**Single-probe XYZ liquid handler for the bench**

**Who and why**
- Small analytical labs move samples between tubes, vials and a chromatograph by hand. They need a computer-driven machine that carries one hollow probe over their racks. The pump is separate.

**Reach**
- Five of our racks side by side at 79 mm pitch, loaded from the front. They locate on 4 mm pins, 6 mm high: nine per row at 39.5 mm. The rear pins stand alternately 228 and 238 mm behind the front row.
- At least 25 mm past the middle of both outer racks, and 260 mm front to back.
- Vessels up to 150 mm tall pass underneath; the tip gets within 15 mm of the surface that the racks stand on.
- Our two shorter probes need strokes of 125 and 56 mm, starting up to 70 mm lower. Users change this with a hex key.

**Performance**
- Pierce vial caps with 40 N.
- End rack to end rack within 2 s; return to a taught point within 0.5 mm.
- Sense the liquid surface.
- The probe must not drop when power fails.

**Liquids**
- Water, ethanol, methanol, at up to 3 bar.
- Wash the probe inside and out between samples; 100 mL/min drains by gravity.
- Catch a 1 litre spill; empty and wipe down without tools.
- Room for four reagent bottles, 55 mm across.

**Fits with**
- Pump tubing: 1/16 inch, 1/4-28 flat-bottom fitting.
- Our 24 V, 60 W supply, 5.5 x 2.5 mm barrel plug.

**Limits**
- Bench space 700 wide, 650 deep, 800 mm high, at every arm position.
- 30 kg, a two-person lift.
- 5 to 40 °C; wiped with 70% ethanol.

**Business**
- 400 a year. A middle-priced instrument: cost matters, reliability more.
- We are an instrument builder with a general machine and sheet-metal shop. Moulders, foundries, extruders, printing bureaus, platers, board assemblers and motion-parts dealers are all within reach.

**Design reasoning**

**What the bench and the racks dictate**

The outer racks' middles lie 4 x 79 = 316 mm apart, so X needs at least 366 mm. Y needs 260 mm. The hardest load is cap piercing. I design for 44 N upward at the probe, with the arm at full reach. Everything also has to survive drips, so guides and screws belong above or behind the liquid.

**Which part moves**

A tray sliding under a fixed arm needs the width of five racks plus the travel: 395 + 366 = 761 mm, over the 700 allowed. A portal with a moving leg at the front puts a guide where racks are loaded and liquid is spilt. I choose a fixed beam at the rear on two uprights, with a cantilevered Y arm running along it. The front stays open. The price is leverage: 44 N at 453 mm from the X rail is 20 N m. X therefore gets a standard size 15 rail, while Y has a miniature 12 and Z a miniature 9.

The open front also lets a hand under a probe that pierces with 44 N. A clear shield must close front, sides and the gap under the beam at the rear, with a switch that stops the axes when it is opened; 60 mm of depth, 80 mm of width and 4 kg are left for it.

The motor block and the right upright end the X travel at 384.5 mm. That reaches 34 mm past the middles of both outer racks, and the wash station at the left rear. Y travels 295 mm forward.

**Screws rather than belts**

A belt on a 20-tooth, 2 mm pitch pulley moves 40 mm a turn, or 0.2 mm a full step, and needs an idler and a tensioner. A stepper whose shaft is a lead screw of 20 mm lead gives 0.1 mm and comes as one bought part. At 1,000 rpm it runs at 333 mm/s, so 316 mm takes 0.95 s plus ramps. With 8 mm lead the same move takes 2.4 s, which fails.

Z is the opposite case. With 180 N mm and 20 mm lead the thrust at standstill is 2π x 180 x 0.73 / 20 = 41 N, with nothing left for speed. With 8 mm lead it is 2π x 180 x 0.66 / 8 = 93 N. The 180 g head turns that screw with 2.2 N mm at most, against 10 N mm from the unpowered motor's magnet, so the probe stays up without a brake.

X and Y count steps from inductive home sensors. Z has an encoder, because the arm may travel only when the probe is known to be up.

**The Y arm**

The arm is a C-shaped profile, 61 high and 36 wide with walls up to 8 mm thick. Rail and screw lie inside, and the carriage reaches out through the open right side. In bending, 44 N at 366 mm lifts it only about 0.02 mm. Twist is the weak side of an open section: 44 N acts 67 mm from the shear centre and turns the end by about 2 mrad. That is some 0.4 mm at a cap 190 mm below the arm's middle. A closed box would be stiffer but would put rail and screw outside, in the drips.

**A probe that must pierce without buckling**

The probe is a 3.5 x 1.1 mm tube of 316, 265 long. At the top of the stroke 234 mm of it is free between its holder and a PTFE guide in the foot. A 2.3 mm tube would do there: it buckles at 20.2 x 193,000 x 1.30 / 234² = 93 N, twice the load. Below the guide, though, the tip is free. Even with the guide holding it rigidly, 44 N buckles the thinner tube at 119 mm, so capped vials would have to stand high in their racks. At 172 mm, the tip's lowest point, the 3.5 mm tube buckles at 2.47 x 193,000 x 7.29 / 172² = 117 N in a rigid guide. With guide and holder as mere pivots, 66 mm apart, 1.96 x 193,000 x 7.29 / 179² = 86 N is left, still about twice the load. The tube fills the holder's bore and hangs there by a head welded round its top. Its wider point has to be tested on caps.

An acetal holder insulates the probe. A sprung contact takes its capacitance to the controller, which detects the liquid. The tube fitting presses on the probe's ground head, and that seals the joint.

**Three strokes and a height that can be set**

The full stroke is 175 mm. It draws the tip 3 mm into the guide and lowers it to 8 mm above the rack plate. A longer stroke wouldn't serve the short probes, since the guide would stay too high for them. So the whole Z housing slides in a dovetail clamp, 30 up and 5 down, or 80 down with one stop screw moved.

The M4 clamp screw at 1,200 N mm pulls with about 1,500 N. The jaw rocks on a ledge and passes about 0.4 of this to the dovetail. Friction on two flanks then holds 2 x 0.15 x 600 = 180 N. An M4 screw kept in the cap goes across the housing to limit the stroke to 125 or 56 mm.

**Wash station, tray and spills**

The wash post is 155 tall with a 9 mm well, 103 deep. Liquid leaves the tip, rises round the probe and overflows into a drain post. At 100 mL/min a 5 mm overflow runs at 85 mm/s, which takes a few millimetres of head at most; its centre lies 10 below the brim.

The drip pan holds 429 x 341 x 13.5 mm = 1.97 L, less about 0.4 L for what stands in it. The rear two of four studs locate the pan in the deck and the rack plate in the pan. Both lift out by hand.

**How 400 a year are made**

- Beam, Y arm and Z housing are 6063 extrusions, sawn and milled. Milling such long hollow shapes from solid wastes most of the metal. Their dies ask for even walls and enough metal for the end screws.
- Uprights, carriages, caps and feet are milled from 6061, with threads and faces reachable in two or three set-ups. Casting dies would have too few pieces to pay for them, and the bearing faces would still be milled.
- The base is 2.66 mm steel, laser-cut and folded, its corners welded before powder coating. Covers, pan, rack plate and bottle holder are folded 5052, with an inside bend radius of one thickness or more.
- The wash posts are PTFE rod. Guide, studs, legs and probe head are turned from bar.
- Rails, motors, nuts, bushes, sensors, cable chain, fittings, switch and fasteners are bought. The boards are assembled outside.

**Order of assembly**

1. Weld the base; fit legs and feet.
2. Put rail and sensor on the beam, then the uprights. The X drive goes in between the standing uprights and can come out the same way. Add cable chain and boards, and set the gantry on the base.
3. Build the Y arm with rail, carriage and motor; screw it to the X carriage.
4. Fit wiring, rear panel and covers.
5. Slide the Z drive into its housing; close it with cap and feet; clamp it to the Y carriage.
6. Fit probe, fitting and contact, then the pan, and the rack plate with its wash station already screwed on.

**Check against the brief**

Guarding is missed: the model below doesn't have the shield yet, and can't be released until it has. The shield's frame, its door for the racks, the place of the switch and the ways through for tubing and cable still have to be worked out.

- Racks and reach: met; the pin pattern is as given, 34 mm past the middles of the outer racks, 295 mm front to back.
- Vessels 150 mm tall: met; the foot passes 180 above the rack plate, and 175 at the lowest setting for the long probe.
- Tip within 15 mm: met at the working height, 8 mm.
- Short probes: strokes of 125 and 56 and 80 mm of lowering are met. Washing them is missed: 70 mm lower, the foot passes only 110 above the rack plate, and the model has just the 155 mm posts. A shorter wash station is still to be designed, with well, overflow and outlet laid out anew below that height.
- Piercing at 40 N: to be tested. By the sums above the tube stands about 86 N at its lowest point, but the wider point may need more than 40 N to go through a cap.
- 2 s between end racks, and 0.5 mm return: to be tested.
- Liquid sensing: to be tested.
- Probe stays up without power: met by the sum above.
- Liquids and 3 bar: 316, PEEK, FEP, PTFE, PVDF and EPDM suit the solvents; the seal is to be tested.
- Washing at 100 mL/min: to be tested. Outside, the well wets only the lowest 145 - 52 = 93 mm of the probe; washing after deeper dips in tall vessels is missed, and a deeper well has to be laid out for it.
- Spill of 1 L: met, about 1.5 L with the rack plate in place, as long as the racks' feet take up less than 0.5 L of it. Pan and plate lift out without tools.
- Bottles 55 mm across: met; the tightest bay has 64 mm of flat floor.
- Tubing fitting and barrel plug: met; the holder's flat-bottom port is 1/4-28, its fitting takes 1/16 inch tube, and the jack is 5.5 x 2.5 mm.
- Supply of 60 W: to be tested with axes moving.
- Space: met without the shield. Width is 602 with the arm at its right stop, and about 620 with the pump's tube. Depth is about 590 from the tubing in front to the rear cable loop. Height is 718 at the highest setting, and about 750 with its cable.
- Mass: met, 26 kg without the shield.
- 5 to 40 °C and ethanol wiping: to be tested.
- Cost: not costed.
- Reliability: not shown. Plastic nuts, PTFE guide and moving cables need a life test before release, over a number of cycles still to be agreed with the buyer.

Two other points stay open. X and Y don't notice lost steps until they home again, so a knocked arm can bring the probe down in the wrong place; they need encoders like Z's, or a homing routine that catches this. And the open arm twists when it pierces at full reach. Whether the 0.5 mm must hold under that load too is still to be asked of the buyer; if so, twist alone takes up some 0.4 mm of it, and the profile needs thicker walls.

design.py (build123d, millimetres) builds the pieces and their assembly, and ends with product, the parts list, where each made piece names the folder of its shop programs. Its other words: bodies: what moves as one, the first standing still; joins: how the copies of a body hold; joints: a tree, each at 0 in the pose drawn; after: joints that move first; flexible: thin and springy; stops: copies that meet at the end of a range; couples: gears, screws, belts and cables; followers: pushed along until they touch; springs: their two ends; cables: drawn only; order: each copy with the way it comes from, and how far; show: about six seconds of the product at work; along: threaded on before the wire is fixed; in_place: wound, tied or threaded where it sits; carries: the load of its use; yearly: how many are made in a year; spec: the ratings, loads, sizes and flows of such a product; harnesses: wires and cables with their ends, holds and runs, cut to length. Part 1 of 3:

FILE: design.py
"""Benchtop XYZ liquid handler: three lead-screw axes move one probe over five rack places."""
from collections import namedtuple
from math import asin, cos, pi, radians, sin, tan

from build123d import *


LEFT, RIGHT, FRONT, REAR, DOWN, UP = (Vector(v) for v in ((-1, 0, 0), (1, 0, 0), (0, -1, 0), (0, 1, 0), (0, 0, -1), (0, 0, 1)))
STANDING, HANGING = (Align.CENTER, Align.CENTER, Align.MIN), (Align.CENTER, Align.CENTER, Align.MAX)
CUT = Mode.SUBTRACT
PITCH = {3: 0.5, 4: 0.7, 5: 0.8, 6: 1, 6.35: 0.907, 12: 1.5}
CORE = {3: 2.5, 4: 3.3, 5: 4.2, 6: 5, 6.35: 5.5, 12: 10.5}
CLEARANCE = {3: 3.4, 4: 4.5, 5: 5.5}
COUNTERBORE = {3: 6.2, 4: 7.8}
CLINCH_HOLE, CLINCH_D, CLINCH_H = 4.2, 6.3, 1.5  # self-clinching nut M3
CAP_HEAD = {3: 5.5, 4: 7, 5: 8.5}
KEY = {3: 2.5, 4: 3, 5: 4}
SHEET, SEAM = 1.52, 0.25

# Base. Its origin is the middle of the deck's top.
BASE_W, BASE_D, BASE_H, BASE_T = 584, 536, 40, 2.66
FOOT_D, FOOT_H, FOOT_SEAT, LEG_D = 25, 12, 3.4, 22.2
LEG_H, LEG_THREAD, LEG_RECESS = BASE_H - BASE_T, 14, (7, 2)
FEET = [(x, y) for x in (-273, 273) for y in (-220, 220)]
PUMP_HOLES = [(-198, 119), (-198, 232)]
BASE = Pos(BASE_W / 2, BASE_D / 2, FOOT_H + BASE_H)

# X housing. Its origin lies in the middle of the front face, at the height of the lead screws.
HOUSING = Pos(BASE_W / 2, 384, 330)
DEPTH, TOP, BOTTOM, NOSE_R = 142, 70, -126, 18
INSIDE, UPRIGHT_T, LAND = 269, 19, 4
HALF_SPAN, COVER_HALF, COVER_GAP = INSIDE - LAND, INSIDE - 0.5, 2
DECK, CREASE, KNEE, BULGE = BASE.position.Z - HOUSING.position.Z, -165, -208, 14
SLOT_LEFT, SLOT_TOP, SLOT_BOTTOM, REAR_SEAM, RETURN = -182, 32, -33, 14, 24
WEB, WEB_T, WALL, BEAM_TOP, TROUGH = 89, 8, 4, 36, -8  # hollow beam with a shelf
SHELF, SHELF_FRONT = -43, 14
BEAM_BOTTOM, BEAM_REAR = SHELF - WEB_T, DEPTH - SHEET
X_AXIS, X_MOTOR_AT, X_BLOCK_T, X_RAIL_AT, X_SENSOR_AT = 54, -210, 12, 38, (-162, 22)
RAIL_SEAT, X_SEAT_W, Y_SEAT_W, X_LEDGE, Y_LEDGE, LEDGE_W, LEDGE_STOCK = 0.5, 15.9, 14.3, 2.5, 1.2, 3, 0.3  # each rail lies in a milled seat, on a milled ledge
X_SEAT = WEB + RAIL_SEAT
WIRE_HOLE, MOTOR_WIRES, LOOP_Y, LOOP_WIRES, CHAIN_AT = 18, (-240, 54), 117, -25, 25
WINDOW, WINDOW_SIZE, LAMPS = (-242.5, -54), (19, 11), [(-226, -50.5), (-226, -57)]
OVERLAY, OVERLAY_SIZE, OVERLAY_T, FILTER_T, PIPE_D, PIPE_L = (-231, -54), (57, 27), 0.25, 1.5, 3, 5.5
BOARD_T, DISPLAY_SIZE, DISPLAY_AT, DISPLAY_LIFT = 1.6, (66, 38), (-230, -55), 5
DISPLAY_HOLES = [(-28, 15), (28, 15)]
CONTROLLER_SIZE, CONTROLLER_AT, CONTROLLER_LIFT = (160, 82), (-120, 98), 10
CONTROLLER_HOLES = [(x, y) for x in (-75, 75) for y in (-36, 33)]
Z_PORT, HOST_PORT, CONTACT_PORT, SOCKET_AT, SWITCH_AT = -54, -10, 38, (165, -85), (205, -85)  # rear connections
Z_PEGS, HOST_PEGS = 36.8, 36
SWITCH_CUT, Z_CLIP_AT, POWER_CLIP_AT = (19.2, 13), (18, 29), (90, 112)
SUPPLY_LEAD, PLUG_REACH, FERRITE_END = 4.8, 17, 104

# Bought power switch. Its origin is on the panel's face. A sprung plunger in the rocker tips the contact blade over the middle terminal
SWITCH_DEPTH, SWITCH_WELL, SWITCH_FLOOR, TAB_PITCH, TAB_T, TAB_W, TAB_L = 12.5, (17, 11.2), -11.3, 7, 0.8, 4.8, 7.5
ROCKER_PIVOT, ROCKER_TILT, ROCKER_R, ROCKER_SKIRT, STEM_D, STEM_BORE, STEM_L, NIB_D, NIB_SHANK = 1, 10, 8.3, 2, 4.5, 2.9, 8.2, 2.8, 3.4
FULCRUM, SEESAW_TILT, SEESAW_L, SEESAW_T, SEESAW_WAIST = -9, 8, 15.4, 0.5, 3
NIB_REACH = ((ROCKER_PIVOT - FULCRUM) * cos(radians(SEESAW_TILT)) - SEESAW_T - NIB_D / 2) / cos(radians(ROCKER_TILT + SEESAW_TILT))
SPRING_WIRE, SPRING_D, SPRING_COILS, SPRING_RATE, SPRING_FREE, SPRING_FITTED = 0.35, 2.6, 7, 1.9, 7.5, NIB_REACH - NIB_SHANK

# Bought guides and drives.
Rail = namedtuple("Rail", "name length width height waist pitch hole head sink top gap block_w block_l steel_l along across m deep")
X_RAIL = Rail("15, standard", 450, 15, 15, 11, 60, 4.5, 7.5, 5.3, 28, 4.3, 34, 61.4, 39.4, 26, 26, 4, 5)
Y_RAIL = Rail("miniature 12, long", 350, 12, 8, 10, 25, 3.5, 6, 4.5, 13, 3, 27, 45.4, 32.4, 20, 20, 3, 3.5)
Z_RAIL = Rail("miniature 9, standard", 220, 9, 6.5, 7.4, 20, 3.5, 6, 3.5, 10, 2, 20, 28.9, 18.9, 10, 15, 3, 3)
Motor = namedtuple("Motor", "nema side length pitch lead screw torque amps cogging")  # cogging: N mm that the rotor's magnet holds without current
X_MOTOR = Motor(17, 42.3, 48, 31, 20, 481, 0.55, 2, 26)
Y_MOTOR = Motor(17, 42.3, 34, 31, 20, 394, 0.26, 1.3, 16)
Z_MOTOR = Motor(14, 35.2, 34, 26, 8, 253, 0.18, 0.8, 10)
ENCODER_D, ENCODER_H = 28, 8  # on the Z motor, so that the arm travels only with the probe known to be up; X and Y just count steps from their sensors
DRIVER_AMPS = 1.35  # the most that the controller gives a phase
LEAD_D, LEAD_HOLE, JOURNAL, JOURNAL_D, PILOT = 8, 9, 8, 5.5, 22  # the motor bears the screw; the bush only steadies its far end
NUT_PITCH, NUT_FLANGE, NUT_BARREL, NUT_SEAT = 16, 3.5, 10.2, 10.7  # a nut floats until it is tightened, close to its motor
BUSH_BORE, BUSH_D, BUSH_L = 6, 10, 6
SENSOR_L, SENSOR_W, SENSOR_T, SENSOR_PITCH, SENSOR_LIFT = 30, 8, 7, 16, 5  # the middle of its side sees the steel rail block across 1 mm
CHAIN_OUTSIDE, CHAIN_INSIDE, CHAIN_R, CHAIN_PITCH, CHAIN_LINKS, CHAIN_TIE = (24, 15), (15, 10), 28, 20, 15, 26
CHAIN_H, CHAIN_WALL = 2 * CHAIN_R + CHAIN_OUTSIDE[1], (CHAIN_OUTSIDE[1] - CHAIN_INSIDE[1]) / 2
Y_TRAVEL, Z_TRAVEL, OVERRUN = 295, 125, 2

# Y arm. Its origin is where the Y screw passes the front of the root flange.
ARM_X, ARM_Y = 220.5, 3
ARM = HOUSING * Pos(ARM_X, ARM_Y, 0)
ARM_L, ARM_H, ARM_WALL, ARM_LEFT, ARM_RIGHT, ARM_CROWN = 384, 61, 8, -27.5, 8.5, 3
ARM_WEB, ARM_ROOM = ARM_LEFT + ARM_WALL, ARM_H / 2 - ARM_WALL
Y_SEAT = ARM_WEB - RAIL_SEAT
FLANGE_LEFT, FLANGE_RIGHT, FLANGE_T, MOTOR_BAY, BAY_DEPTH = -45.5, 33, 8, 22, 36
X_TRAVEL, X_BACK = ARM_X + FLANGE_LEFT - X_MOTOR_AT - X_BLOCK_T, HALF_SPAN - ARM_X - FLANGE_RIGHT  # to the left, and to the right
CARRIAGE_BACK = X_SEAT - X_RAIL.top - ARM_Y
CAP_T, CAP_BOSS = 6, 4
Y_RAIL_AT, Y_BLOCK_AT, Y_SENSOR_AT, LEAD_SLOT, LEAD_SLOT_L, LEAD_SLOT_W = -179, -31.5, (-42, 18.4), -9, 16.5, 4.8
LOOP_ARM_X, LOOP_ARM_W, LOOP_ARM_RISE, LOOP_ARM_TOP = -34.5, 14, 46, TROUGH + CHAIN_H + SHEET

# Y carriage with the height clamp. Its origin is on the Y screw, in the middle of the rail block.
SLIDE = ARM * Pos(0, Y_BLOCK_AT, 0)
SLIDE_BACK, SLIDE_FRONT, SLIDE_H = Y_SEAT + Y_RAIL.top, -30.5, 42
SLIDE_REAR = -Y_BLOCK_AT - OVERRUN
DOVETAIL_ROOT, DOVETAIL_HALF, DOVETAIL_H, DOVETAIL_ANGLE = 16.5, 6, 3, 60
DOVETAIL_TOP, SLIDE_FACE = DOVETAIL_ROOT - DOVETAIL_H, DOVETAIL_ROOT - SEAM
JAW_BED, JAW_FRONT, JAW_H, CLAMP_X = 6, -22, 36, 10
RAISE, LOWER = 30, 5  # the lowest setting keeps the foot above the rinse station and the probe off the tray
LOWEST = 80  # with the stop in its spare hole, for the shorter probes and rinse stations; the foot still clears the upright
JAW_NOSE, JAW_KNEE, JAW_KNEE_R, HEEL = DOVETAIL_ROOT - 0.5, 10.5, 7.5, 7.5  # the jaw rocks on a ledge, so that the screw draws it onto the flank

# Z arm. Its origin is the foot of the housing's front face, under the slot.
Z_LEFT, Z_SIDE, Z_L, Z_WALL, Z_BACK, Z_CORNER = -15, 51, 389, 3, 46, 3
Z_RIGHT, Z_CLAMP = Z_LEFT + Z_SIDE, 81
Z_ARM = SLIDE * Pos(DOVETAIL_ROOT - Z_LEFT, -Z_SIDE / 2, -Z_CLAMP)
Z_PORTS = [(-11, 4), (32, 4), (32, 47)]
SLOT_W, SLOT_ENDS, TICKS = 10.5, (51, 329), range(5, 205, 5)
Z_SCREW_AT, Z_RAIL_AT, Z_BLOCK_AT = (14.5, 27.5), (-1, 218), 259
TUBE_CLIP_AT = (28, 290)
PLATE_T, MOTOR_PLATE, Z_CAP_T, GLAND_AT = 8, 328.5, 4, (6, 33)
RIB_HALF, RIB_FRONT, RIB_BACK, BLADE_BACK = 3.5, 4, 13.5, 9
RIB_BOTTOM, BODY_BOTTOM, BODY_TOP, SHOULDER, BLADE_TOP = 215, 235, 276, 278.5, 332.5
Z_RISE = MOTOR_PLATE - SHOULDER  # the holder stands this far below the top of its stroke of 175
PIN_D, PIN_BOSS, PIN_PARK, SHORT_STROKE = 4, 10, (-8, 22), 56
PIN_HOLES = [(7.5, BLADE_TOP + PIN_D / 2), (11.2, SHOULDER - Z_TRAVEL + SHORT_STROKE + PIN_D / 2)]  # strokes of 125 and 56, and 175 without the pin
MOUNT_W, MOUNT_FRONT, HOLDER_W, HOLDER_FRONT, HOLDER_TOP, HOLDER_H = 9.5, -9, 11.5, -20.5, 217, 28
PORT_D, PORT_DEPTH, CONTACT_AT = 6.35, 8.5, 199  # 1/4-28 flat-bottom port
PROBE_Y, PROBE_D, PROBE_BORE, PROBE_L, HEAD_D, HEAD_T = -14.5, 3.5, 1.1, 265, 5.2, 2
PROBE_TOP, HEAD_BORE, PROBE_BEVEL = HOLDER_TOP - PORT_DEPTH + HEAD_T, PROBE_D + 0.05, 45
FITTING_L, GLAND_H, PLUNGER_L, BALL_OUT = 23.5, 46, 7, 0.2
Z_FOOT_T, TOE, LIP, GUIDE_T, GUIDE_STEP, GUIDE_END = 5, (15, -26), -9, 4, 3, 46
INSERT_D, INSERT_FLANGE, INSERT_SPIGOT, INSERT_SEAT, INSERT_H, INSERT_BORE, INSERT_FUNNEL = 13, 16, 12, 2, 14, PROBE_D + 0.15, 6.2

# Tray. Its origin is the middle of the pan's underside.
TRAY = BASE * Pos(76, -94, 0)
PAN_W, PAN_D, PAN_H = 432, 344, 15
STUDS = [(x, y) for x in (-172, 172) for y in (-99, 118)]
STUD_D, STUD_SHOULDER, STUD_H, STUD_HOLE, STUD_CONE, STUD_PLAY = 20, 4, 6.2, 14, (1.7, 1.1), 1  # the pan's walls lead the plate onto the cones
SPIGOT_D, SPIGOT_L, SPIGOT_PLAY = 7.8, 6.5, 0.3  # the studs pass through the pan and locate in the deck
REST_PADS = [(0, -100), (0, 50), (-185, -156), (185, -156), (-195, 158), (195, 158)]
LOCATOR_W, LOCATOR_D, LOCATOR_T, LIP_END = 426, 338, 2.28, 18
LOCATOR_Z = SHEET + STUD_SHOULDER
LOCATOR_TOP = LOCATOR_Z + LOCATOR_T
HANDLE_L, HANDLE_TOP = 63, 23
RACK_PITCH, FIRST_PIN, RACK_PIN_D, RACK_PIN_H, RACK_PIN_HOLE = 79, -163, 4, 6, 4.5
RACK_PINS = [(FIRST_PIN + k * RACK_PITCH / 2, y) for k in range(9) for y in (-151, 87 if k % 2 else 77)]
BOTTLE_AT, BOTTLE_BAY, BOTTLE_D, BOTTLE_H, DIVIDER_H, DIVIDER_FOOT = (-13, 131), 80, 70, 33, 19, 14
DIVIDERS = [BOTTLE_AT[0] + k * BOTTLE_BAY for k in (-1, 0, 1)]
POST_D, POST_H, WELL_D, FUNNEL_D, RINSE_DEPTH, DRAIN_DEPTH, POST_THREAD = 17.46, 155, 9, 12, 103, 27, 24
THROAT_D, SPOT_D, SPOT_DEPTH = 4.5, 9.6, 1.5  # the drain narrows at the barb, which seats on a spot face
RINSE_AT, POST_PITCH, OVERFLOW_AT, OVERFLOW_D, OUTLET_AT, TIE_AT = (-188, 123), 17.5, 145, 8, 118, 126
DRAIN_AT, OVERFLOW_L, OVERFLOW_WALL = (RINSE_AT[0], RINSE_AT[1] + POST_PITCH), 7, 1
OVERFLOW_SEAT, OVERFLOW_SEAT_L, OVERFLOW_BORE = 7.7, 3, 5.5  # the rubber tube is squeezed between the floors of two seats, and swells into its bore


def square(a, b):
    return [(u, v) for u in (-a / 2, a / 2) for v in (-b / 2, b / 2)]


def row(rail):
    count = int((rail.length - 10) // rail.pitch) + 1
    return [(k - (count - 1) / 2) * rail.pitch for k in range(count)]


# Screws. The points lie on the face that is tapped, way leads toward the heads, and grip is the length that they clamp.
# Those of the drives, rails and carriages go in with thread lock
Screws = namedtuple("Screws", "frame kind m length grip way points")
CAP, BUTTON, SUNK = "ISO4762", "ISO7380", "ISO10642"
BEAM_PORTS = [(22, -47), (73, -47), (WEB + WEB_T / 2, -24), (WEB + WEB_T / 2, 30)]
NUT_HOLES, SENSOR_HOLES = (-NUT_PITCH / 2, NUT_PITCH / 2), (-SENSOR_PITCH / 2, SENSOR_PITCH / 2)
PLATE_LEVELS = (RIB_BOTTOM - Z_TRAVEL - PLATE_T / 2, MOTOR_PLATE + PLATE_T / 2)
HEIGHT_STOPS = [(Z_LEFT - DOVETAIL_H, Z_SIDE / 2, Z_CLAMP + s * (SLIDE_H / 2 + CAP_HEAD[4] / 2 + way)) for s, way in ((-1, RAISE), (1, LOWER), (1, LOWEST))]
CHAIN_HOLES = (-15.3, 15.3)
CLIP_T, CLIP_REACH = 2.4, 11
SCREWS = {
    "Foot screw": Screws(BASE, CAP, 5, 12, FOOT_SEAT, DOWN, [(x, y, -BASE_H) for x, y in FEET]),
    "Upright screw": Screws(HOUSING, CAP, 5, 16, BASE_T, DOWN, [(s * (INSIDE + UPRIGHT_T / 2), y, DECK) for s in (-1, 1) for y in (4, 66, 128)]),
    "Left beam screw": Screws(HOUSING, SUNK, 4, 35, UPRIGHT_T + LAND, LEFT, [(-HALF_SPAN, y, z) for y, z in BEAM_PORTS]),
    "Right beam screw": Screws(HOUSING, SUNK, 4, 35, UPRIGHT_T + LAND, RIGHT, [(HALF_SPAN, y, z) for y, z in BEAM_PORTS]),
    "X rail screw": Screws(HOUSING, CAP, 4, 16, X_RAIL.height - X_RAIL.sink, FRONT, [(X_RAIL_AT + x, X_SEAT, 0) for x in row(X_RAIL)]),
    "X sensor screw": Screws(HOUSING, CAP, 3, 16, SENSOR_LIFT + SENSOR_T, FRONT, [(X_SENSOR_AT[0] + x, WEB, X_SENSOR_AT[1]) for x in SENSOR_HOLES]),
    "Motor block screw": Screws(HOUSING, CAP, 4, 16, WEB_T, DOWN, [(X_MOTOR_AT + X_BLOCK_T / 2, X_AXIS + y, SHELF) for y in (-14, 14)]),
    "X motor screw": Screws(HOUSING, CAP, 3, 12, 8, RIGHT, [(X_MOTOR_AT, X_AXIS + y, z) for y, z in square(X_MOTOR.pitch, X_MOTOR.pitch)]),
    "Upper cover screw": Screws(HOUSING, BUTTON, 4, 6, SHEET, REAR, [(x, BEAM_REAR, Z_CLIP_AT[1]) for x in (-240, -100, 130, 240)]),
    "Z clip screw": Screws(HOUSING, BUTTON, 4, 8, SHEET + CLIP_T, REAR, [(Z_CLIP_AT[0] - CLIP_REACH, BEAM_REAR, Z_CLIP_AT[1])]),
    "Panel screw": Screws(HOUSING, BUTTON, 4, 6, SHEET, REAR, [(x, BEAM_REAR, z) for x in (-240, 240) for z in (4, -38)]),
    "Lower cover screw": Screws(HOUSING, BUTTON, 3, 6, SHEET, DOWN, [(x, DEPTH - 13, BOTTOM + SHEET) for x in (-240, 0, 240)]),
    "Ledge screw": Screws(HOUSING, BUTTON, 3, 6, SHEET, UP, [(x, SHELF_FRONT + WEB_T / 2, SLOT_BOTTOM - SHEET) for x in (-120, 0, 120)]),
    "Fixed chain screw": Screws(HOUSING, CAP, 3, 6, CHAIN_WALL, UP, [(CHAIN_AT - CHAIN_PITCH / 2, LOOP_Y + y, TROUGH) for y in CHAIN_HOLES]),
    "Power clip screw": Screws(HOUSING, BUTTON, 4, 8, CLIP_T, DOWN, [(POWER_CLIP_AT[0], POWER_CLIP_AT[1] + CLIP_REACH, BEAM_BOTTOM)]),
    "Controller screw": Screws(HOUSING, CAP, 3, 6, BOARD_T, DOWN, [(CONTROLLER_AT[0] - x, CONTROLLER_AT[1] + y, BEAM_BOTTOM - CONTROLLER_LIFT) for x, y in CONTROLLER_HOLES]),
    "Display screw": Screws(HOUSING, BUTTON, 3, 5, BOARD_T, FRONT, [(DISPLAY_AT[0] + x, SHELF_FRONT - DISPLAY_LIFT, DISPLAY_AT[1] + z) for x, z in DISPLAY_HOLES]),
    "X block screw": Screws(ARM, CAP, 4, 12, 7.5, FRONT, [(x, CARRIAGE_BACK, z) for x, z in square(X_RAIL.along, X_RAIL.across)]),
    "X nut screw": Screws(ARM, CAP, 3, 10, NUT_FLANGE, LEFT, [(FLANGE_LEFT, X_AXIS - ARM_Y, z) for z in NUT_HOLES]),
    "Loop arm screw": Screws(ARM, BUTTON, 3, 8, SHEET, UP, [(LOOP_ARM_X, y, ARM_H / 2) for y in (22, 34)]),
    "Moving chain screw": Screws(ARM, CAP, 3, 6, CHAIN_WALL, DOWN, [(LOOP_ARM_X, LOOP_Y - ARM_Y + y, LOOP_ARM_TOP - SHEET) for y in CHAIN_HOLES]),
    "Flange screw": Screws(ARM, CAP, 4, 12, 3.8, FRONT, [(x, FLANGE_T, z) for x in (FLANGE_LEFT + 9, FLANGE_RIGHT - 5.5) for z in (-25, 25)]),
    "Y motor screw": Screws(ARM, CAP, 3, 8, 4, FRONT, [(x, FLANGE_T, z) for x, z in square(Y_MOTOR.pitch, Y_MOTOR.pitch)]),
    "Arm screw": Screws(ARM, CAP, 4, 20, FLANGE_T, REAR, [(x, 0, s * (ARM_H - ARM_WALL) / 2) for x in (-17, 3.5) for s in (-1, 1)]),
    "Y rail screw": Screws(ARM, CAP, 3, 8, Y_RAIL.height - Y_RAIL.sink, RIGHT, [(Y_SEAT, Y_RAIL_AT + y, 0) for y in row(Y_RAIL)]),
    "Y sensor screw": Screws(ARM, CAP, 3, 10, SENSOR_T, RIGHT, [(ARM_WEB, Y_SENSOR_AT[0] + y, Y_SENSOR_AT[1]) for y in SENSOR_HOLES]),
    "End cap screw": Screws(ARM, SUNK, 3, 16, ARM_WALL, DOWN, [(-1, y - ARM_L, -ARM_ROOM) for y in (10, 21)]),
    "Y block screw": Screws(SLIDE, CAP, 3, 8, 5, RIGHT, [(SLIDE_BACK, y, z) for y, z in square(Y_RAIL.along, Y_RAIL.across)]),
    "Y nut screw": Screws(SLIDE, CAP, 3, 10, NUT_FLANGE, FRONT, [(0, SLIDE_FRONT, z) for z in NUT_HOLES]),
    "Clamp screw": Screws(SLIDE, CAP, 4, 25, -DOVETAIL_HALF - JAW_FRONT, FRONT, [(CLAMP_X, -DOVETAIL_HALF, 0)]),
    # These two keep the loosened Z arm from sliding out of its clamp
    "Height stop screw": Screws(Z_ARM, CAP, 4, 6, 0, LEFT, HEIGHT_STOPS[:2]),
    "Z rail screw": Screws(Z_ARM, CAP, 3, 8, Z_RAIL.height - Z_RAIL.sink, FRONT, [(Z_RAIL_AT[0], Z_BACK, Z_RAIL_AT[1] + z) for z in row(Z_RAIL)]),
    "Z block screw": Screws(Z_ARM, CAP, 3, 25, Z_BACK - Z_RAIL.top - RIB_BACK, FRONT, [(Z_RAIL_AT[0] + x, Z_BACK - Z_RAIL.top, Z_BLOCK_AT + z) for x, z in square(Z_RAIL.across, Z_RAIL.along)]),
    "Z nut screw": Screws(Z_ARM, CAP, 3, 10, NUT_FLANGE, DOWN, [(Z_SCREW_AT[0] + x, Z_SCREW_AT[1], BODY_BOTTOM) for x in NUT_HOLES]),
    "Z motor screw": Screws(Z_ARM, CAP, 3, 8, 4.5, DOWN, [(Z_SCREW_AT[0] + x, Z_SCREW_AT[1] + y, MOTOR_PLATE + PLATE_T) for x, y in square(Z_MOTOR.pitch, Z_MOTOR.pitch)]),
    "Plate side screw": Screws(Z_ARM, SUNK, 3, 8, Z_WALL, RIGHT, [(Z_RIGHT - Z_WALL, Z_SCREW_AT[1] + y, z) for z in PLATE_LEVELS for y in (-7, 7)]),
    "Plate rear screw": Screws(Z_ARM, SUNK, 3, 10, Z_SIDE - Z_BACK, REAR, [(-5, Z_BACK, z) for z in PLATE_LEVELS]),
    "Stop pin": Screws(Z_ARM, CAP, PIN_D, 50, 0, UP, [(*PIN_PARK, Z_L + Z_CAP_T)]),
    "Tube clip screw": Screws(Z_ARM, BUTTON, 3, 6, CLIP_T, RIGHT, [(Z_RIGHT, TUBE_CLIP_AT[0], TUBE_CLIP_AT[1] - CLIP_REACH)]),
    "Z cap screw": Screws(Z_ARM, SUNK, 3, 10, Z_CAP_T, UP, [(x, y, Z_L) for x, y in Z_PORTS]),
    "Z foot screw": Screws(Z_ARM, SUNK, 3, 12, Z_FOOT_T, DOWN, [(x, y, 0) for x, y in Z_PORTS]),
    "Guide foot screw": Screws(Z_ARM, SUNK, 3, 8, GUIDE_T, DOWN, [(x, y, -Z_FOOT_T) for x, y in ((-11, -7), (10, -21), (16, -4.5), (31, -4.5))]),
    "Mount screw": Screws(Z_ARM, CAP, 3, 16, 9.5, FRONT, [(0, RIB_FRONT, z) for z in (247, 270)]),
    "Holder screw": Screws(Z_ARM, CAP, 4, 30, 21.5, DOWN, [(0, MOUNT_FRONT / 2, RIB_BOTTOM)]),
    "Divider screw": Screws(TRAY, BUTTON, 3, 8, 2 * SHEET, UP, [(x + 9, BOTTLE_AT[1] + y, LOCATOR_TOP) for x in DIVIDERS for y in (-24, 24)]),
    "Post screw": Screws(TRAY, BUTTON, 5, 25, LOCATOR_T, DOWN, [(x, y, LOCATOR_TOP) for x, y in (RINSE_AT, DRAIN_AT)]),
}


# Features.
def block(x, y, z, mode=Mode.ADD):
    with Locations((min(x), min(y), min(z))):
        Box(*(abs(b - a) for a, b in (x, y, z)), align=Align.MIN, mode=mode)


def drill(way, points, d, depth):
    """Holes into a face that looks along way."""
    with Locations(*[Plane(p, z_dir=way) for p in points]):
        Cylinder(d / 2, depth, align=HANGING, mode=CUT)


def thread(way, points, m, depth):
    drill(way, points, m, depth)
    drill(way, points, CORE[m], depth + 2 * PITCH[m])


def seats(name, lift=0, frame=None):
    """A set of screws' points, moved toward the heads, in their own frame or another."""
    s = SCREWS[name]
    shift = s.frame.position - (frame or s.frame).position
    return [Vector(p) + shift + s.way * lift for p in s.points]


def tap(name, through=0, frame=None):
    s = SCREWS[name]
    thread(s.way, seats(name, 0, frame), s.m, through or s.length - s.grip + 1.5 * PITCH[s.m])


def clear(name, sink=0, frame=None):
    """Clearance holes, countersunk or counterbored for the heads."""
    s = SCREWS[name]
    drill(s.way, seats(name, s.grip, frame), CLEARANCE[s.m], s.grip)
    if sink:
        drill(s.way, seats(name, s.grip + sink, frame), COUNTERBORE[s.m], sink)
    if s.kind == SUNK:
        with Locations(*[Plane(p, z_dir=s.way) for p in seats(name, s.grip, frame)]):
            Cone(0, 1.12 * s.m, 1.12 * s.m, align=HANGING, mode=CUT)


def turned(profile):
    with BuildSketch(Plane.XZ) as section:
        Polygon(*profile, align=None)
    revolve(section.sketch, Axis.Z)


def folded(plane, width, t, corners, radii):
    """Sheet along a line of corners, its metal to the right of the line, with these radii on the line; as wide as width to each side of the plane."""
    with BuildSketch(plane) as section:
        with BuildLine() as line:
            FilletPolyline(*corners, radius=radii)
            offset(line.wire(), t, side=Side.RIGHT)
        make_face()
    extrude(section.sketch, width, both=True)


def relief(t):
    return 2 * t + 0.5


def tray(w, d, h, t, welded=False):
    """A floor on z = 0 with four walls folded up; the corners are relieved, and butt with a seam or stand open for a weld."""
    with BuildPart() as part:
        for inset, mode in ((0, Mode.ADD), (t, CUT)):
            with BuildPart(mode=mode) as box:
                block((inset - w / 2, w / 2 - inset), (inset - d / 2, d / 2 - inset), (inset, h))
                fillet(box.edges().group_by(Axis.Z)[0], 2 * t - inset)
        for x, y in square(2, 2):
            block((x * w / 2, x * (w / 2 - relief(t))), (y * d / 2, y * (d / 2 - relief(t))), (0, relief(t)), CUT)
            block((x * w / 2, x * (w / 2 - t - SEAM * welded)), (y * (d / 2 - t * (not welded)), y * (d / 2 - t - SEAM)), (0, h), CUT)
    return part.part


def make_corner_weld(h, t):
    """The weld metal that closes a tray's corner, as it is dressed."""
    with BuildPart() as weld:
        with BuildSketch():
            RectangleRounded(h, h, t, align=Align.MIN)
        extrude(amount=h)
        block((t + SEAM, h), (0, h), (relief(t), h), CUT)
        block((0, h), (t + SEAM, h), (relief(t), h), CUT)
        block((0, relief(t)), (0, relief(t)), (0, h), Mode.INTERSECT)
        for inset, mode in ((0, Mode.INTERSECT), (t, CUT)):
            with BuildPart(mode=mode) as box:
                block((inset, h), (inset, h), (inset, h))
                fillet(box.edges().group_by(Axis.Z)[0], 2 * t - inset)
    return weld.part


def corners(w, d):
    return [Pos(x, y) * Rot(0, 0, turn) for (x, y), turn in zip(square(w, d), (0, -90, 90, 180))]


def stud_holes(top, d, t):
    """A hole and a slot at the rear locate on the studs; the front holes are loose."""
    with BuildSketch(top) as holes:
        with Locations(STUDS[1]):
            Circle(d / 2)
        with Locations(STUDS[3]):
            SlotCenterToCenter(STUD_PLAY, d)
        with Locations(*STUDS[::2]):
            Circle((d + STUD_PLAY) / 2)
    extrude(holes.sketch, -t, mode=CUT)


# Base and tray.
def make_base():
    with BuildPart() as base:
        add(tray(BASE_W, BASE_D, BASE_H, BASE_T, welded=True), rotation=(180, 0, 0))
        drill(UP, PUMP_HOLES, 5.5, BASE_T)
        clear("Upright screw", frame=BASE)
        stud_holes(Plane(TRAY.position - BASE.position), SPIGOT_D + SPIGOT_PLAY, BASE_T)
    return base.part


LEG_PROFILE = [(0, 0), (LEG_D / 2, 0), (LEG_D / 2, LEG_H), (0, LEG_H)]


def make_leg():
    with BuildPart() as leg:
        turned(LEG_PROFILE)
        drill(UP, [(0, 0, LEG_H)], CORE[5], LEG_H)
        drill(UP, [(0, 0, LEG_H)], 5, LEG_THREAD)
        drill(UP, [(0, 0, LEG_H)], *LEG_RECESS)
        drill(DOWN, [(0, 0, 0)], 5, LEG_THREAD)
    return leg.part


def make_pan():
    with BuildPart() as pan:
        add(tray(PAN_W, PAN_D, PAN_H, SHEET, welded=True))
        drill(DOWN, STUDS, SPIGOT_D + 0.1, SHEET)
    return pan.part


STUD_NOSE = STUD_HOLE / 2 - 0.15
STUD_PROFILE = [(0, -SPIGOT_L), (SPIGOT_D / 2 - 2, -SPIGOT_L), (SPIGOT_D / 2, 2 - SPIGOT_L), (SPIGOT_D / 2, 0), (STUD_D / 2, 0), (STUD_D / 2, STUD_SHOULDER),
                (STUD_NOSE, STUD_SHOULDER), (STUD_NOSE, STUD_H - STUD_CONE[1]), (STUD_NOSE - STUD_CONE[0], STUD_H), (0, STUD_H)]


def make_stud():
    with BuildPart() as stud:
        turned(STUD_PROFILE)
    return stud.part


def make_locator_plate():
    half, rear, t = LOCATOR_W / 2, LOCATOR_D / 2, LOCATOR_T
    with BuildPart() as plate:
        with BuildSketch(Plane.XY.offset(LOCATOR_Z)) as outline:
            with Locations((0, t)):
                Rectangle(LOCATOR_W - 4 * t, LOCATOR_D - 2 * t)
            chamfer(outline.vertices().group_by(Axis.Y)[0], LIP_END - 2 * t)
        extrude(amount=t)
        folded(Plane.YZ, half - LIP_END, t, [(0, LOCATOR_Z), (-rear, LOCATOR_Z), (-rear, PAN_H)], 2 * t)
        folded(Plane.XZ.offset(-LIP_END / 2), rear - LIP_END / 2, t, [(half, HANDLE_TOP), (half, LOCATOR_Z), (-half, LOCATOR_Z), (-half, HANDLE_TOP)], 2 * t)
        for side in (-1, 1):  # only the handles stand above the pan's rim
            block((-half, half), (side * HANDLE_L / 2, side * rear), (PAN_H, HANDLE_TOP), CUT)
        fillet(plate.edges().filter_by(Axis.X).group_by(Axis.Z)[-1], 5)
        with BuildSketch(Plane.YZ):
            with Locations((0, HANDLE_TOP - 5.5)):
                SlotOverall(22, 3)
        extrude(amount=half, both=True, mode=CUT)
        stud_holes(Plane.XY.offset(LOCATOR_TOP), STUD_HOLE, t)
        drill(UP, [(x, y, LOCATOR_TOP) for x, y in RACK_PINS], RACK_PIN_HOLE, t)
        drill(UP, seats("Divider screw"), CLINCH_HOLE, t)
        clear("Post screw")
    return plate.part


def make_bottle_holder():
    with BuildPart() as holder:
        add(tray(4 * BOTTLE_BAY + 2, BOTTLE_D, BOTTLE_H, SHEET))
        clear("Divider screw", frame=TRAY * Pos(*BOTTLE_AT, LOCATOR_TOP))
    return holder.part


def make_divider():
    with BuildPart() as divider:
        folded(Plane.XZ, BOTTLE_D / 2 - 2 * SHEET - 0.5, SHEET, [(DIVIDER_FOOT, 0), (0, 0), (0, DIVIDER_H)], 2 * SHEET)
        clear("Divider screw", frame=TRAY * Pos(DIVIDERS[0], BOTTLE_AT[1], LOCATOR_TOP + SHEET))
    return divider.part


POST_PROFILE = [(0, 0), (POST_D / 2, 0), (POST_D / 2, POST_H - 0.8), (POST_D / 2 - 0.8, POST_H), (0, POST_H)]


def make_post(depth, toward):
    """A rinse or drain post: a well with a funnel, and the overflow toward its neighbour."""
    with BuildPart() as post:
        turned(POST_PROFILE)
        with Locations((0, 0, POST_H)):
            CounterSinkHole(WELL_D / 2, FUNNEL_D / 2, depth, 90)
        for d, length in ((OVERFLOW_SEAT, OVERFLOW_SEAT_L), (OVERFLOW_BORE, POST_D / 2)):
            drill(toward, [toward * POST_D / 2 + UP * OVERFLOW_AT], d, length)
        thread(DOWN, [(0, 0, 0)], 5, POST_THREAD)
    return post.part


def make_rinse_post():
    return make_post(RINSE_DEPTH, REAR)


def make_drain_post():
    with BuildPart() as post:
        add(make_post(DRAIN_DEPTH, FRONT))
        with Locations((0, 0, POST_H - DRAIN_DEPTH)):
            CounterSinkHole(THROAT_D / 2, WELL_D / 2, POST_H - DRAIN_DEPTH - OUTLET_AT, 118)
        for d, depth in ((SPOT_D, SPOT_DEPTH), (6, POST_D / 2 - 0.5), (CORE[6], POST_D / 2 + THROAT_D / 2 + 0.5)):
            drill(REAR, [(0, POST_D / 2, OUTLET_AT)], d, depth)
    return post.part


def make_overflow_tube():
    with BuildPart() as tube:
        Cylinder(OVERFLOW_D / 2, OVERFLOW_L)
        Hole(OVERFLOW_D / 2 - OVERFLOW_WALL)
    return tube.part


# Frame and covers.
def make_upright(side):
    inner, name = side * INSIDE, "Right beam screw" if side > 0 else "Left beam screw"
    with BuildPart() as upright:
        with BuildSketch(Plane.YZ.offset(inner)):
            with BuildLine():
                FilletPolyline((DEPTH, TOP), (0, TOP), (0, CREASE), (-BULGE, KNEE), (-BULGE, DECK), radius=(NOSE_R, 10, 60))
                Polyline((-BULGE, DECK), (DEPTH, DECK), (DEPTH, TOP))
            make_face()
        extrude(amount=UPRIGHT_T, dir=(side, 0, 0))
        with BuildSketch(Plane.YZ.offset(inner)) as land:  # the covers wrap round it
            with Locations((DEPTH / 2, (TOP + BOTTOM) / 2)):
                Rectangle(DEPTH - 2 * COVER_GAP, TOP - BOTTOM - 2 * COVER_GAP)
            fillet(land.vertices().group_by(Axis.X)[0], NOSE_R - COVER_GAP)
            fillet(land.vertices().group_by(Axis.X)[-1], 3)
        extrude(amount=LAND, dir=(-side, 0, 0))
        clear(name)
        tap("Upright screw")
        if side > 0:
            drill(LEFT, [(HALF_SPAN, X_AXIS, 0)], BUSH_D, BUSH_L + 2)
    return upright.part


def beam_section():
    with BuildSketch() as section:
        Polygon((SHELF_FRONT, BEAM_BOTTOM), (BEAM_REAR, BEAM_BOTTOM), (BEAM_REAR, BEAM_TOP), (BEAM_REAR - WALL, BEAM_TOP), (BEAM_REAR - WALL, TROUGH), (WEB + WEB_T, TROUGH), (WEB + WEB_T, BEAM_TOP),
                (WEB, BEAM_TOP), (WEB, SHELF), (SHELF_FRONT + WEB_T, SHELF), (SHELF_FRONT + WEB_T, SLOT_BOTTOM - SHEET), (SHELF_FRONT, SLOT_BOTTOM - SHEET), align=None)
        with Locations((WEB, LEDGE_STOCK - X_RAIL.width / 2)):
            Rectangle(X_LEDGE, LEDGE_W, align=Align.MAX)
        with Locations((WEB + WEB_T, BEAM_BOTTOM + WALL)):
            Rectangle(BEAM_REAR - WALL - WEB - WEB_T, TROUGH - BEAM_BOTTOM - 2 * WALL, align=Align.MIN, mode=CUT)
        fillet(section.vertices(), 1)
    return section.sketch


def make_beam():
    with BuildPart() as beam:
        extrude(Plane.YZ * beam_section(), HALF_SPAN, both=True, dir=RIGHT)
        block((-HALF_SPAN, HALF_SPAN), (WEB - X_LEDGE, X_SEAT), (-X_RAIL.width / 2, X_SEAT_W - X_RAIL.width / 2), CUT)
        for name in ("Left beam screw", "Right beam screw", "Ledge screw"):
            tap(name)
        for name in ("X rail screw", "X sensor screw"):
            tap(name, WEB_T)
        for name in ("Upper cover screw", "Z clip screw", "Panel screw", "Fixed chain screw", "Power clip screw"):
            tap(name, WALL)
        clear("Motor block screw")
        drill(DOWN, seats("Controller screw", -CONTROLLER_LIFT), 3, WEB_T)
        drill(FRONT, seats("Display screw", -DISPLAY_LIFT), 3, WEB_T)
        drill(DOWN, [(*MOTOR_WIRES, BEAM_BOTTOM)], WIRE_HOLE, WEB_T)
        drill(DOWN, [(LOOP_WIRES, LOOP_Y, BEAM_BOTTOM)], WIRE_HOLE, TROUGH - BEAM_BOTTOM)
    return beam.part


def make_motor_block():  # it is also the left stop
    with BuildPart() as part:
        block((X_MOTOR_AT, X_MOTOR_AT + X_BLOCK_T), (X_AXIS - 22, X_AXIS + 22), (SHELF, 22))
        drill(RIGHT, [(X_MOTOR_AT + X_BLOCK_T, X_AXIS, 0)], 24, X_BLOCK_T - 3)
        drill(LEFT, [(X_MOTOR_AT, X_AXIS, 0)], PILOT + 0.1, 3)
        clear("X motor screw", 4)
        tap("Motor block screw")
    return part.part


def make_upper_cover():
    with BuildPart() as cover:
        folded(Plane.YZ, COVER_HALF, SHEET, [(0, SLOT_BOTTOM + 0.5), (0, TOP), (DEPTH, TOP), (DEPTH, REAR_SEAM + 0.5)], (NOSE_R, 2 * SHEET))
        block((SLOT_LEFT, COVER_HALF), (0, SHEET), (SLOT_BOTTOM, SLOT_TOP), CUT)
        clear("Upper cover screw")
        clear("Z clip screw")
    return cover.part


def make_lower_cover():
    with BuildPart() as cover:
        folded(Plane.YZ, COVER_HALF, SHEET, [(DEPTH, BOTTOM), (0, BOTTOM), (0, SLOT_BOTTOM), (RETURN, SLOT_BOTTOM)], (NOSE_R, 2 * SHEET))
        for side in (-1, 1):  # the return flange clears the uprights' lands
            block((side * (HALF_SPAN - 0.5), side * COVER_HALF), (0, RETURN), (SLOT_BOTTOM - 2 * SHEET - 0.5, SLOT_BOTTOM), CUT)
        with BuildSketch(Plane.XZ):
            with Locations(WINDOW):
                Rectangle(WINDOW_SIZE[0] + 0.6, WINDOW_SIZE[1] + 0.6)
            with Locations(*LAMPS):
                Circle(PIPE_D / 2 + 0.15)
        extrude(amount=-SHEET, mode=CUT)
        clear("Lower cover screw")
        clear("Ledge screw")
    return cover.part


def make_rear_panel():
    port_z = BEAM_BOTTOM - CONTROLLER_LIFT - BOARD_T
    with BuildPart() as panel:
        folded(Plane.YZ, COVER_HALF, SHEET, [(DEPTH, REAR_SEAM), (DEPTH, BOTTOM + SHEET), (DEPTH - 22, BOTTOM + SHEET)], 2 * SHEET)
        for side in (-1, 1):
            block((side * (HALF_SPAN - 0.5), side * COVER_HALF), (DEPTH - 22, DEPTH), (BOTTOM, BOTTOM + 3 * SHEET + 0.5), CUT)
        with BuildSketch(Plane.XZ.offset(-DEPTH)):
            with Locations((CONTROLLER_AT[0] - Z_PORT, port_z - 5.5)):
                RectangleRounded(26, 16, 1)
            with Locations((CONTROLLER_AT[0] - HOST_PORT, port_z - 6.3)):
                RectangleRounded(34, 17, 1)
            with Locations((CONTROLLER_AT[0] - CONTACT_PORT, port_z - 5)):
                RectangleRounded(35, 16, 1)
            with Locations(SOCKET_AT):
                Circle(6.1)
            with Locations(SWITCH_AT):
                Rectangle(*SWITCH_CUT)
            with Locations((CONTROLLER_AT[0], -98)), GridLocations(10, 1, 16, 1):
                SlotOverall(22, 4, rotation=90)
        extrude(amount=SHEET, mode=CUT)
        clear("Panel screw")
        drill(DOWN, seats("Lower cover screw"), CLINCH_HOLE, SHEET)
    return panel.part


def make_overlay():  # one closed film, which stands solvents
    with BuildPart() as overlay:
        with BuildSketch():
            RectangleRounded(*OVERLAY_SIZE, 3)
        extrude(amount=OVERLAY_T)
    return overlay.part


def make_filter():
    with BuildPart() as pane:
        Box(*WINDOW_SIZE, FILTER_T, align=HANGING)
    return pane.part


def make_board(size, holes):
    with BuildPart() as board:
        with BuildSketch():
            Rectangle(*size)
            with Locations(*holes):
                Circle(1.6, mode=CUT)
        extrude(amount=BOARD_T)
    return board.part


def make_controller():
    return make_board(CONTROLLER_SIZE, CONTROLLER_HOLES + [(x, y) for port, half, y in ((Z_PORT, 5.35, Z_PEGS), (HOST_PORT, 12.5, HOST_PEGS)) for x in (port - half, port + half)])


def make_display():
    return make_board(DISPLAY_SIZE, DISPLAY_HOLES)


# X carriage and Y arm.
def nut_seat(way, at, length, depth=2):
    drill(way, [at], LEAD_HOLE, length)
    drill(way, [at], NUT_SEAT, depth)


def make_x_carriage():
    with BuildPart() as carriage:
        block((FLANGE_LEFT, FLANGE_RIGHT), (FLANGE_T, CARRIAGE_BACK), (-ARM_H / 2, ARM_H / 2))
        block((-MOTOR_BAY, MOTOR_BAY), (FLANGE_T, FLANGE_T + BAY_DEPTH), (-ARM_H / 2, ARM_H / 2), CUT)
        nut_seat(LEFT, (FLANGE_LEFT, X_AXIS - ARM_Y, 0), FLANGE_RIGHT - FLANGE_LEFT, 11)
        clear("X block screw", 7.5)
        for name in ("Flange screw", "X nut screw", "Loop arm screw"):
            tap(name)
    return carriage.part


def make_loop_arm():  # carries the moving end of the cable chain
    with BuildPart() as arm:
        folded(Plane.YZ.offset(LOOP_ARM_X), LOOP_ARM_W / 2, SHEET, [(16, ARM_H / 2 + SHEET), (LOOP_ARM_RISE, ARM_H / 2 + SHEET), (LOOP_ARM_RISE, LOOP_ARM_TOP), (LOOP_Y - ARM_Y + CHAIN_HOLES[1] + 5, LOOP_ARM_TOP)], (SHEET, 2 * SHEET))
        clear("Loop arm screw")
        drill(DOWN, seats("Moving chain screw"), CLINCH_HOLE, SHEET)
    return arm.part


def make_flange():
    with BuildPart() as flange:
        block((FLANGE_LEFT, FLANGE_RIGHT), (0, FLANGE_T), (-ARM_H / 2, ARM_H / 2))
        drill(FRONT, [(0, 0, 0)], PILOT + 0.1, FLANGE_T)
        with BuildSketch(Plane.XZ):  # way out for the sensor's lead
            with Locations((LEAD_SLOT, ARM_H / 2)):
                SlotOverall(LEAD_SLOT_L * 2, LEAD_SLOT_W, rotation=90)
        extrude(amount=-FLANGE_T, mode=CUT)
        clear("Flange screw", 5)
        clear("Y motor screw", 4)
        clear("Arm screw")
    return flange.part


def arm_outline():
    with BuildSketch() as outline:
        with BuildLine():
            crown = ThreePointArc((ARM_LEFT + ARM_CROWN, ARM_H / 2), (ARM_LEFT, 0), (ARM_LEFT + ARM_CROWN, -ARM_H / 2))
            Polyline(crown @ 1, (ARM_RIGHT, -ARM_H / 2), (ARM_RIGHT, ARM_H / 2), crown @ 0)
        make_face()
        fillet(outline.vertices(), 2)
    return outline.sketch


def arm_section():
    with BuildSketch() as section:
        add(arm_outline())
        with Locations((ARM_WEB, 0)):  # open toward the Z arm
            RectangleRounded(ARM_H, 2 * ARM_ROOM, 0.5, align=(Align.MIN, Align.CENTER), mode=CUT)
        with Locations((ARM_WEB, LEDGE_STOCK - Y_RAIL.width / 2)):
            RectangleRounded(2 * Y_LEDGE, LEDGE_W, 0.4, align=(Align.CENTER, Align.MAX))
    return section.sketch


def make_arm():
    with BuildPart() as arm:
        extrude(Plane.XZ * arm_section(), ARM_L, dir=FRONT)
        block((Y_SEAT, ARM_WEB + Y_LEDGE), (-ARM_L, 0), (-Y_RAIL.width / 2, Y_SEAT_W - Y_RAIL.width / 2), CUT)
        for name in ("Arm screw", "Y rail screw", "Y sensor screw"):
            tap(name)
        clear("End cap screw")
    return arm.part


CAP_BEVEL, CAP_GROOVE = 1, (0.8, 0.3)


def make_end_cap():
    face = -ARM_L - CAP_T
    with BuildPart() as cap:
        extrude(Plane.XZ.offset(ARM_L) * arm_outline(), CAP_T, dir=FRONT)
        chamfer(cap.edges().group_by(Axis.Y)[0], CAP_BEVEL)
        block((ARM_LEFT, ARM_RIGHT), (face, face + CAP_GROOVE[1]), (-CAP_GROOVE[0] / 2, CAP_GROOVE[0] / 2), CUT)
        block((-9, 7), (-ARM_L, CAP_BOSS - ARM_L), (-ARM_ROOM, 9))
        block((-9, 7), (-ARM_L, Y_BLOCK_AT + SLIDE_FRONT - Y_TRAVEL), (-ARM_ROOM, -15))  # the front stop
        drill(REAR, [(0, CAP_BOSS - ARM_L, 0)], BUSH_D, BUSH_L + 1.5)
        tap("End cap screw", ARM_ROOM - 15)
    return cap.part


def flank(x):
    """Half the dovetail's width at x, from the Y screw."""
    return DOVETAIL_HALF + (DOVETAIL_ROOT - x) / tan(radians(DOVETAIL_ANGLE))


def make_y_carriage():
    with BuildPart() as carriage:
        with BuildSketch():
            Polygon((SLIDE_BACK, SLIDE_FRONT), (JAW_BED, SLIDE_FRONT), (JAW_BED, -flank(JAW_KNEE)), (HEEL, -flank(JAW_KNEE)), (HEEL, -DOVETAIL_HALF), (DOVETAIL_TOP, -DOVETAIL_HALF),
                    (DOVETAIL_TOP, flank(DOVETAIL_TOP)), (SLIDE_FACE, flank(SLIDE_FACE)), (SLIDE_FACE, SLIDE_REAR), (SLIDE_BACK, SLIDE_REAR), align=None)
        extrude(amount=SLIDE_H / 2, both=True)
        nut_seat(FRONT, (0, SLIDE_FRONT, 0), SLIDE_REAR - SLIDE_FRONT)
        clear("Y block screw", 20)
        tap("Y nut screw")
        tap("Clamp screw")
    return carriage.part

def make_jaw():
    with BuildPart() as jaw:
        with BuildSketch() as section:
            Polygon((JAW_BED, JAW_FRONT), (JAW_NOSE, JAW_FRONT), (JAW_NOSE, -flank(JAW_NOSE)), (JAW_KNEE, -flank(JAW_KNEE)), (JAW_BED, -flank(JAW_KNEE)), align=None)
            fillet(section.vertices().group_by(Axis.X)[1], JAW_KNEE_R)
        extrude(amount=JAW_H / 2, both=True)
        clear("Clamp screw")
    return jaw.part


# Z arm.
def z_outline():
    with BuildSketch() as outline:
        with Locations((Z_LEFT, 0)):
            RectangleRounded(Z_SIDE, Z_SIDE, Z_CORNER, align=Align.MIN)
    return outline.sketch


def z_room():
    """The housing's inside, with three corners filled for screws."""
    left, right = Z_LEFT + Z_WALL, Z_RIGHT - Z_WALL
    with BuildSketch() as room:
        Polygon((left, Z_WALL + 6), (left + 6, Z_WALL), (right - PIN_BOSS, Z_WALL), (right, Z_WALL + PIN_BOSS), (right, Z_BACK - 4.5), (right - 4.5, Z_BACK), (left, Z_BACK), align=None)
        fillet(room.vertices(), 0.5)
    return room.sketch


def z_section():
    wide, middle = flank(DOVETAIL_TOP), Z_SIDE / 2
    with BuildSketch() as section:
        add(z_outline())
        Polygon((Z_LEFT, middle - DOVETAIL_HALF), (Z_LEFT, middle + DOVETAIL_HALF), (Z_LEFT - DOVETAIL_H, middle + wide), (Z_LEFT - DOVETAIL_H, middle - wide), align=None)
        fillet(section.vertices().group_by(Axis.X)[0], 0.4)
        add(z_room(), mode=CUT)
    return section.sketch


TICK_FROM, TICK_L, TICK_W, TICK_DEPTH = 37, (3, 6), 0.8, 0.2


def make_z_housing():
    with BuildPart() as housing:
        extrude(z_section(), Z_L, dir=UP)
        with BuildSketch(Plane.XZ):
            SlotCenterPoint((0, sum(SLOT_ENDS) / 2), (0, SLOT_ENDS[1] - SLOT_W / 2), SLOT_W)
        extrude(amount=-Z_WALL, mode=CUT)
        with BuildSketch(Plane.YZ.offset(Z_LEFT)):  # height scale
            for z in TICKS:
                SlotCenterPoint((TICK_FROM + TICK_L[z % 10 == 0] / 2, z), (TICK_FROM, z), TICK_W)
        extrude(amount=TICK_DEPTH, mode=CUT)
        drill(RIGHT, [(Z_RIGHT, y, z) for y, z in PIN_HOLES], PIN_D, PIN_BOSS + 1)
        drill(LEFT, [(Z_LEFT, y, z) for y, z in PIN_HOLES], CLEARANCE[PIN_D], Z_SIDE - PIN_BOSS - 1)
        drill(LEFT, HEIGHT_STOPS, 4, DOVETAIL_H + Z_WALL)
        tap("Z rail screw", Z_SIDE - Z_BACK)
        tap("Tube clip screw", Z_WALL)
        for name in ("Z cap screw", "Z foot screw"):
            tap(name)
        for name in ("Plate side screw", "Plate rear screw"):
            clear(name)
    return housing.part


def make_z_plate(level):
    """A cross plate inside the housing; the carriage's blade passes in front of it."""
    with BuildPart() as plate:
        with BuildSketch(Plane.XY.offset(level)):
            Polygon((-9, BLADE_BACK + 1), (Z_RIGHT - Z_WALL - 4, BLADE_BACK + 1), (Z_RIGHT - Z_WALL, BLADE_BACK + 5), (Z_RIGHT - Z_WALL, Z_BACK - 5), (Z_RIGHT - Z_WALL - 5, Z_BACK), (-9, Z_BACK), align=None)
        extrude(amount=PLATE_T / 2, both=True)
        tap("Plate side screw")
        tap("Plate rear screw")
    return plate.part


def make_motor_plate():  # it is also the upper stop
    with BuildPart() as plate:
        add(make_z_plate(PLATE_LEVELS[1]))
        drill(DOWN, [(*Z_SCREW_AT, MOTOR_PLATE)], PILOT + 0.1, PLATE_T)
        clear("Z motor screw", 4)
    return plate.part


def make_bearing_plate():  # it is also the lower stop
    with BuildPart() as plate:
        add(make_z_plate(PLATE_LEVELS[0]))
        drill(UP, [(*Z_SCREW_AT, RIB_BOTTOM - Z_TRAVEL)], BUSH_D, PLATE_T)
    return plate.part


def make_z_carriage():  # the stop pin meets the blade or the shoulder
    with BuildPart() as carriage:
        block((-11.5, 26), (RIB_BACK, Z_BACK - Z_RAIL.top), (BODY_BOTTOM, BODY_TOP))
        block((-RIB_HALF, RIB_HALF), (RIB_FRONT, RIB_BACK), (RIB_BOTTOM, SHOULDER))
        block((-RIB_HALF, RIB_HALF), (RIB_FRONT, BLADE_BACK), (SHOULDER, BLADE_TOP))
        nut_seat(DOWN, (*Z_SCREW_AT, BODY_BOTTOM), BODY_TOP - BODY_BOTTOM)
        clear("Z block screw")
        tap("Z nut screw")
        tap("Mount screw")
    return carriage.part


def make_mount():
    with BuildPart() as mount:
        block((-MOUNT_W / 2, MOUNT_W / 2), (MOUNT_FRONT, RIB_FRONT), (RIB_BOTTOM, BODY_TOP))
        fillet(mount.edges().filter_by(Axis.Y).group_by(Axis.Z)[-1], 3)
        clear("Mount screw", 4)
        tap("Holder screw")
        drill(LEFT, [(-MOUNT_W / 2, -3, z) for z in (240, 263)], 3.2, MOUNT_W)
    return mount.part


def make_holder():
    bottom, port = HOLDER_TOP - HOLDER_H, [(0, PROBE_Y, HOLDER_TOP)]
    with BuildPart() as holder:
        block((-HOLDER_W / 2, HOLDER_W / 2), (HOLDER_FRONT, -0.5), (bottom, HOLDER_TOP))
        block((-HOLDER_W / 2, HOLDER_W / 2), (MOUNT_FRONT, 0), (RIB_BOTTOM, HOLDER_TOP), CUT)
        with BuildSketch(Plane.XY.offset(bottom)):
            SlotCenterPoint((0, 0), (0, MOUNT_FRONT / 2), 8)
        extrude(amount=RIB_BOTTOM - SCREWS["Holder screw"].grip - bottom, mode=CUT)
        clear("Holder screw")
        drill(UP, port, PORT_D, PORT_DEPTH - HEAD_T)
        drill(UP, port, CORE[PORT_D], PORT_DEPTH)
        drill(UP, port, PROBE_D + 0.1, HOLDER_H)
        thread(FRONT, [(0, HOLDER_FRONT, CONTACT_AT)], 3, 8)
    return holder.part


HEAD_PROFILE = [(0, -HEAD_T), (HEAD_D / 2, -HEAD_T), (HEAD_D / 2, 0), (0, 0)]


def make_probe_head():
    with BuildPart() as head:
        turned(HEAD_PROFILE)
        Hole(HEAD_BORE / 2)
    return head.part


def make_probe():  # with its tip at the lowest point it buckles at about twice the rated thrust
    with BuildPart() as probe:
        Cylinder(PROBE_D / 2, PROBE_L + PROBE_D, align=HANGING)
        Hole(PROBE_BORE / 2)
        split(bisect_by=Plane.XY.offset(-PROBE_L).rotated((0, -PROBE_BEVEL, 0)))
    return probe.part


def make_z_cap():
    with BuildPart() as cap:
        extrude(Plane.XY.offset(Z_L) * z_outline(), Z_CAP_T, dir=UP)
        drill(DOWN, [(*GLAND_AT, Z_L)], 12, Z_CAP_T)
        clear("Z cap screw")
        tap("Stop pin", Z_CAP_T)
    return cap.part
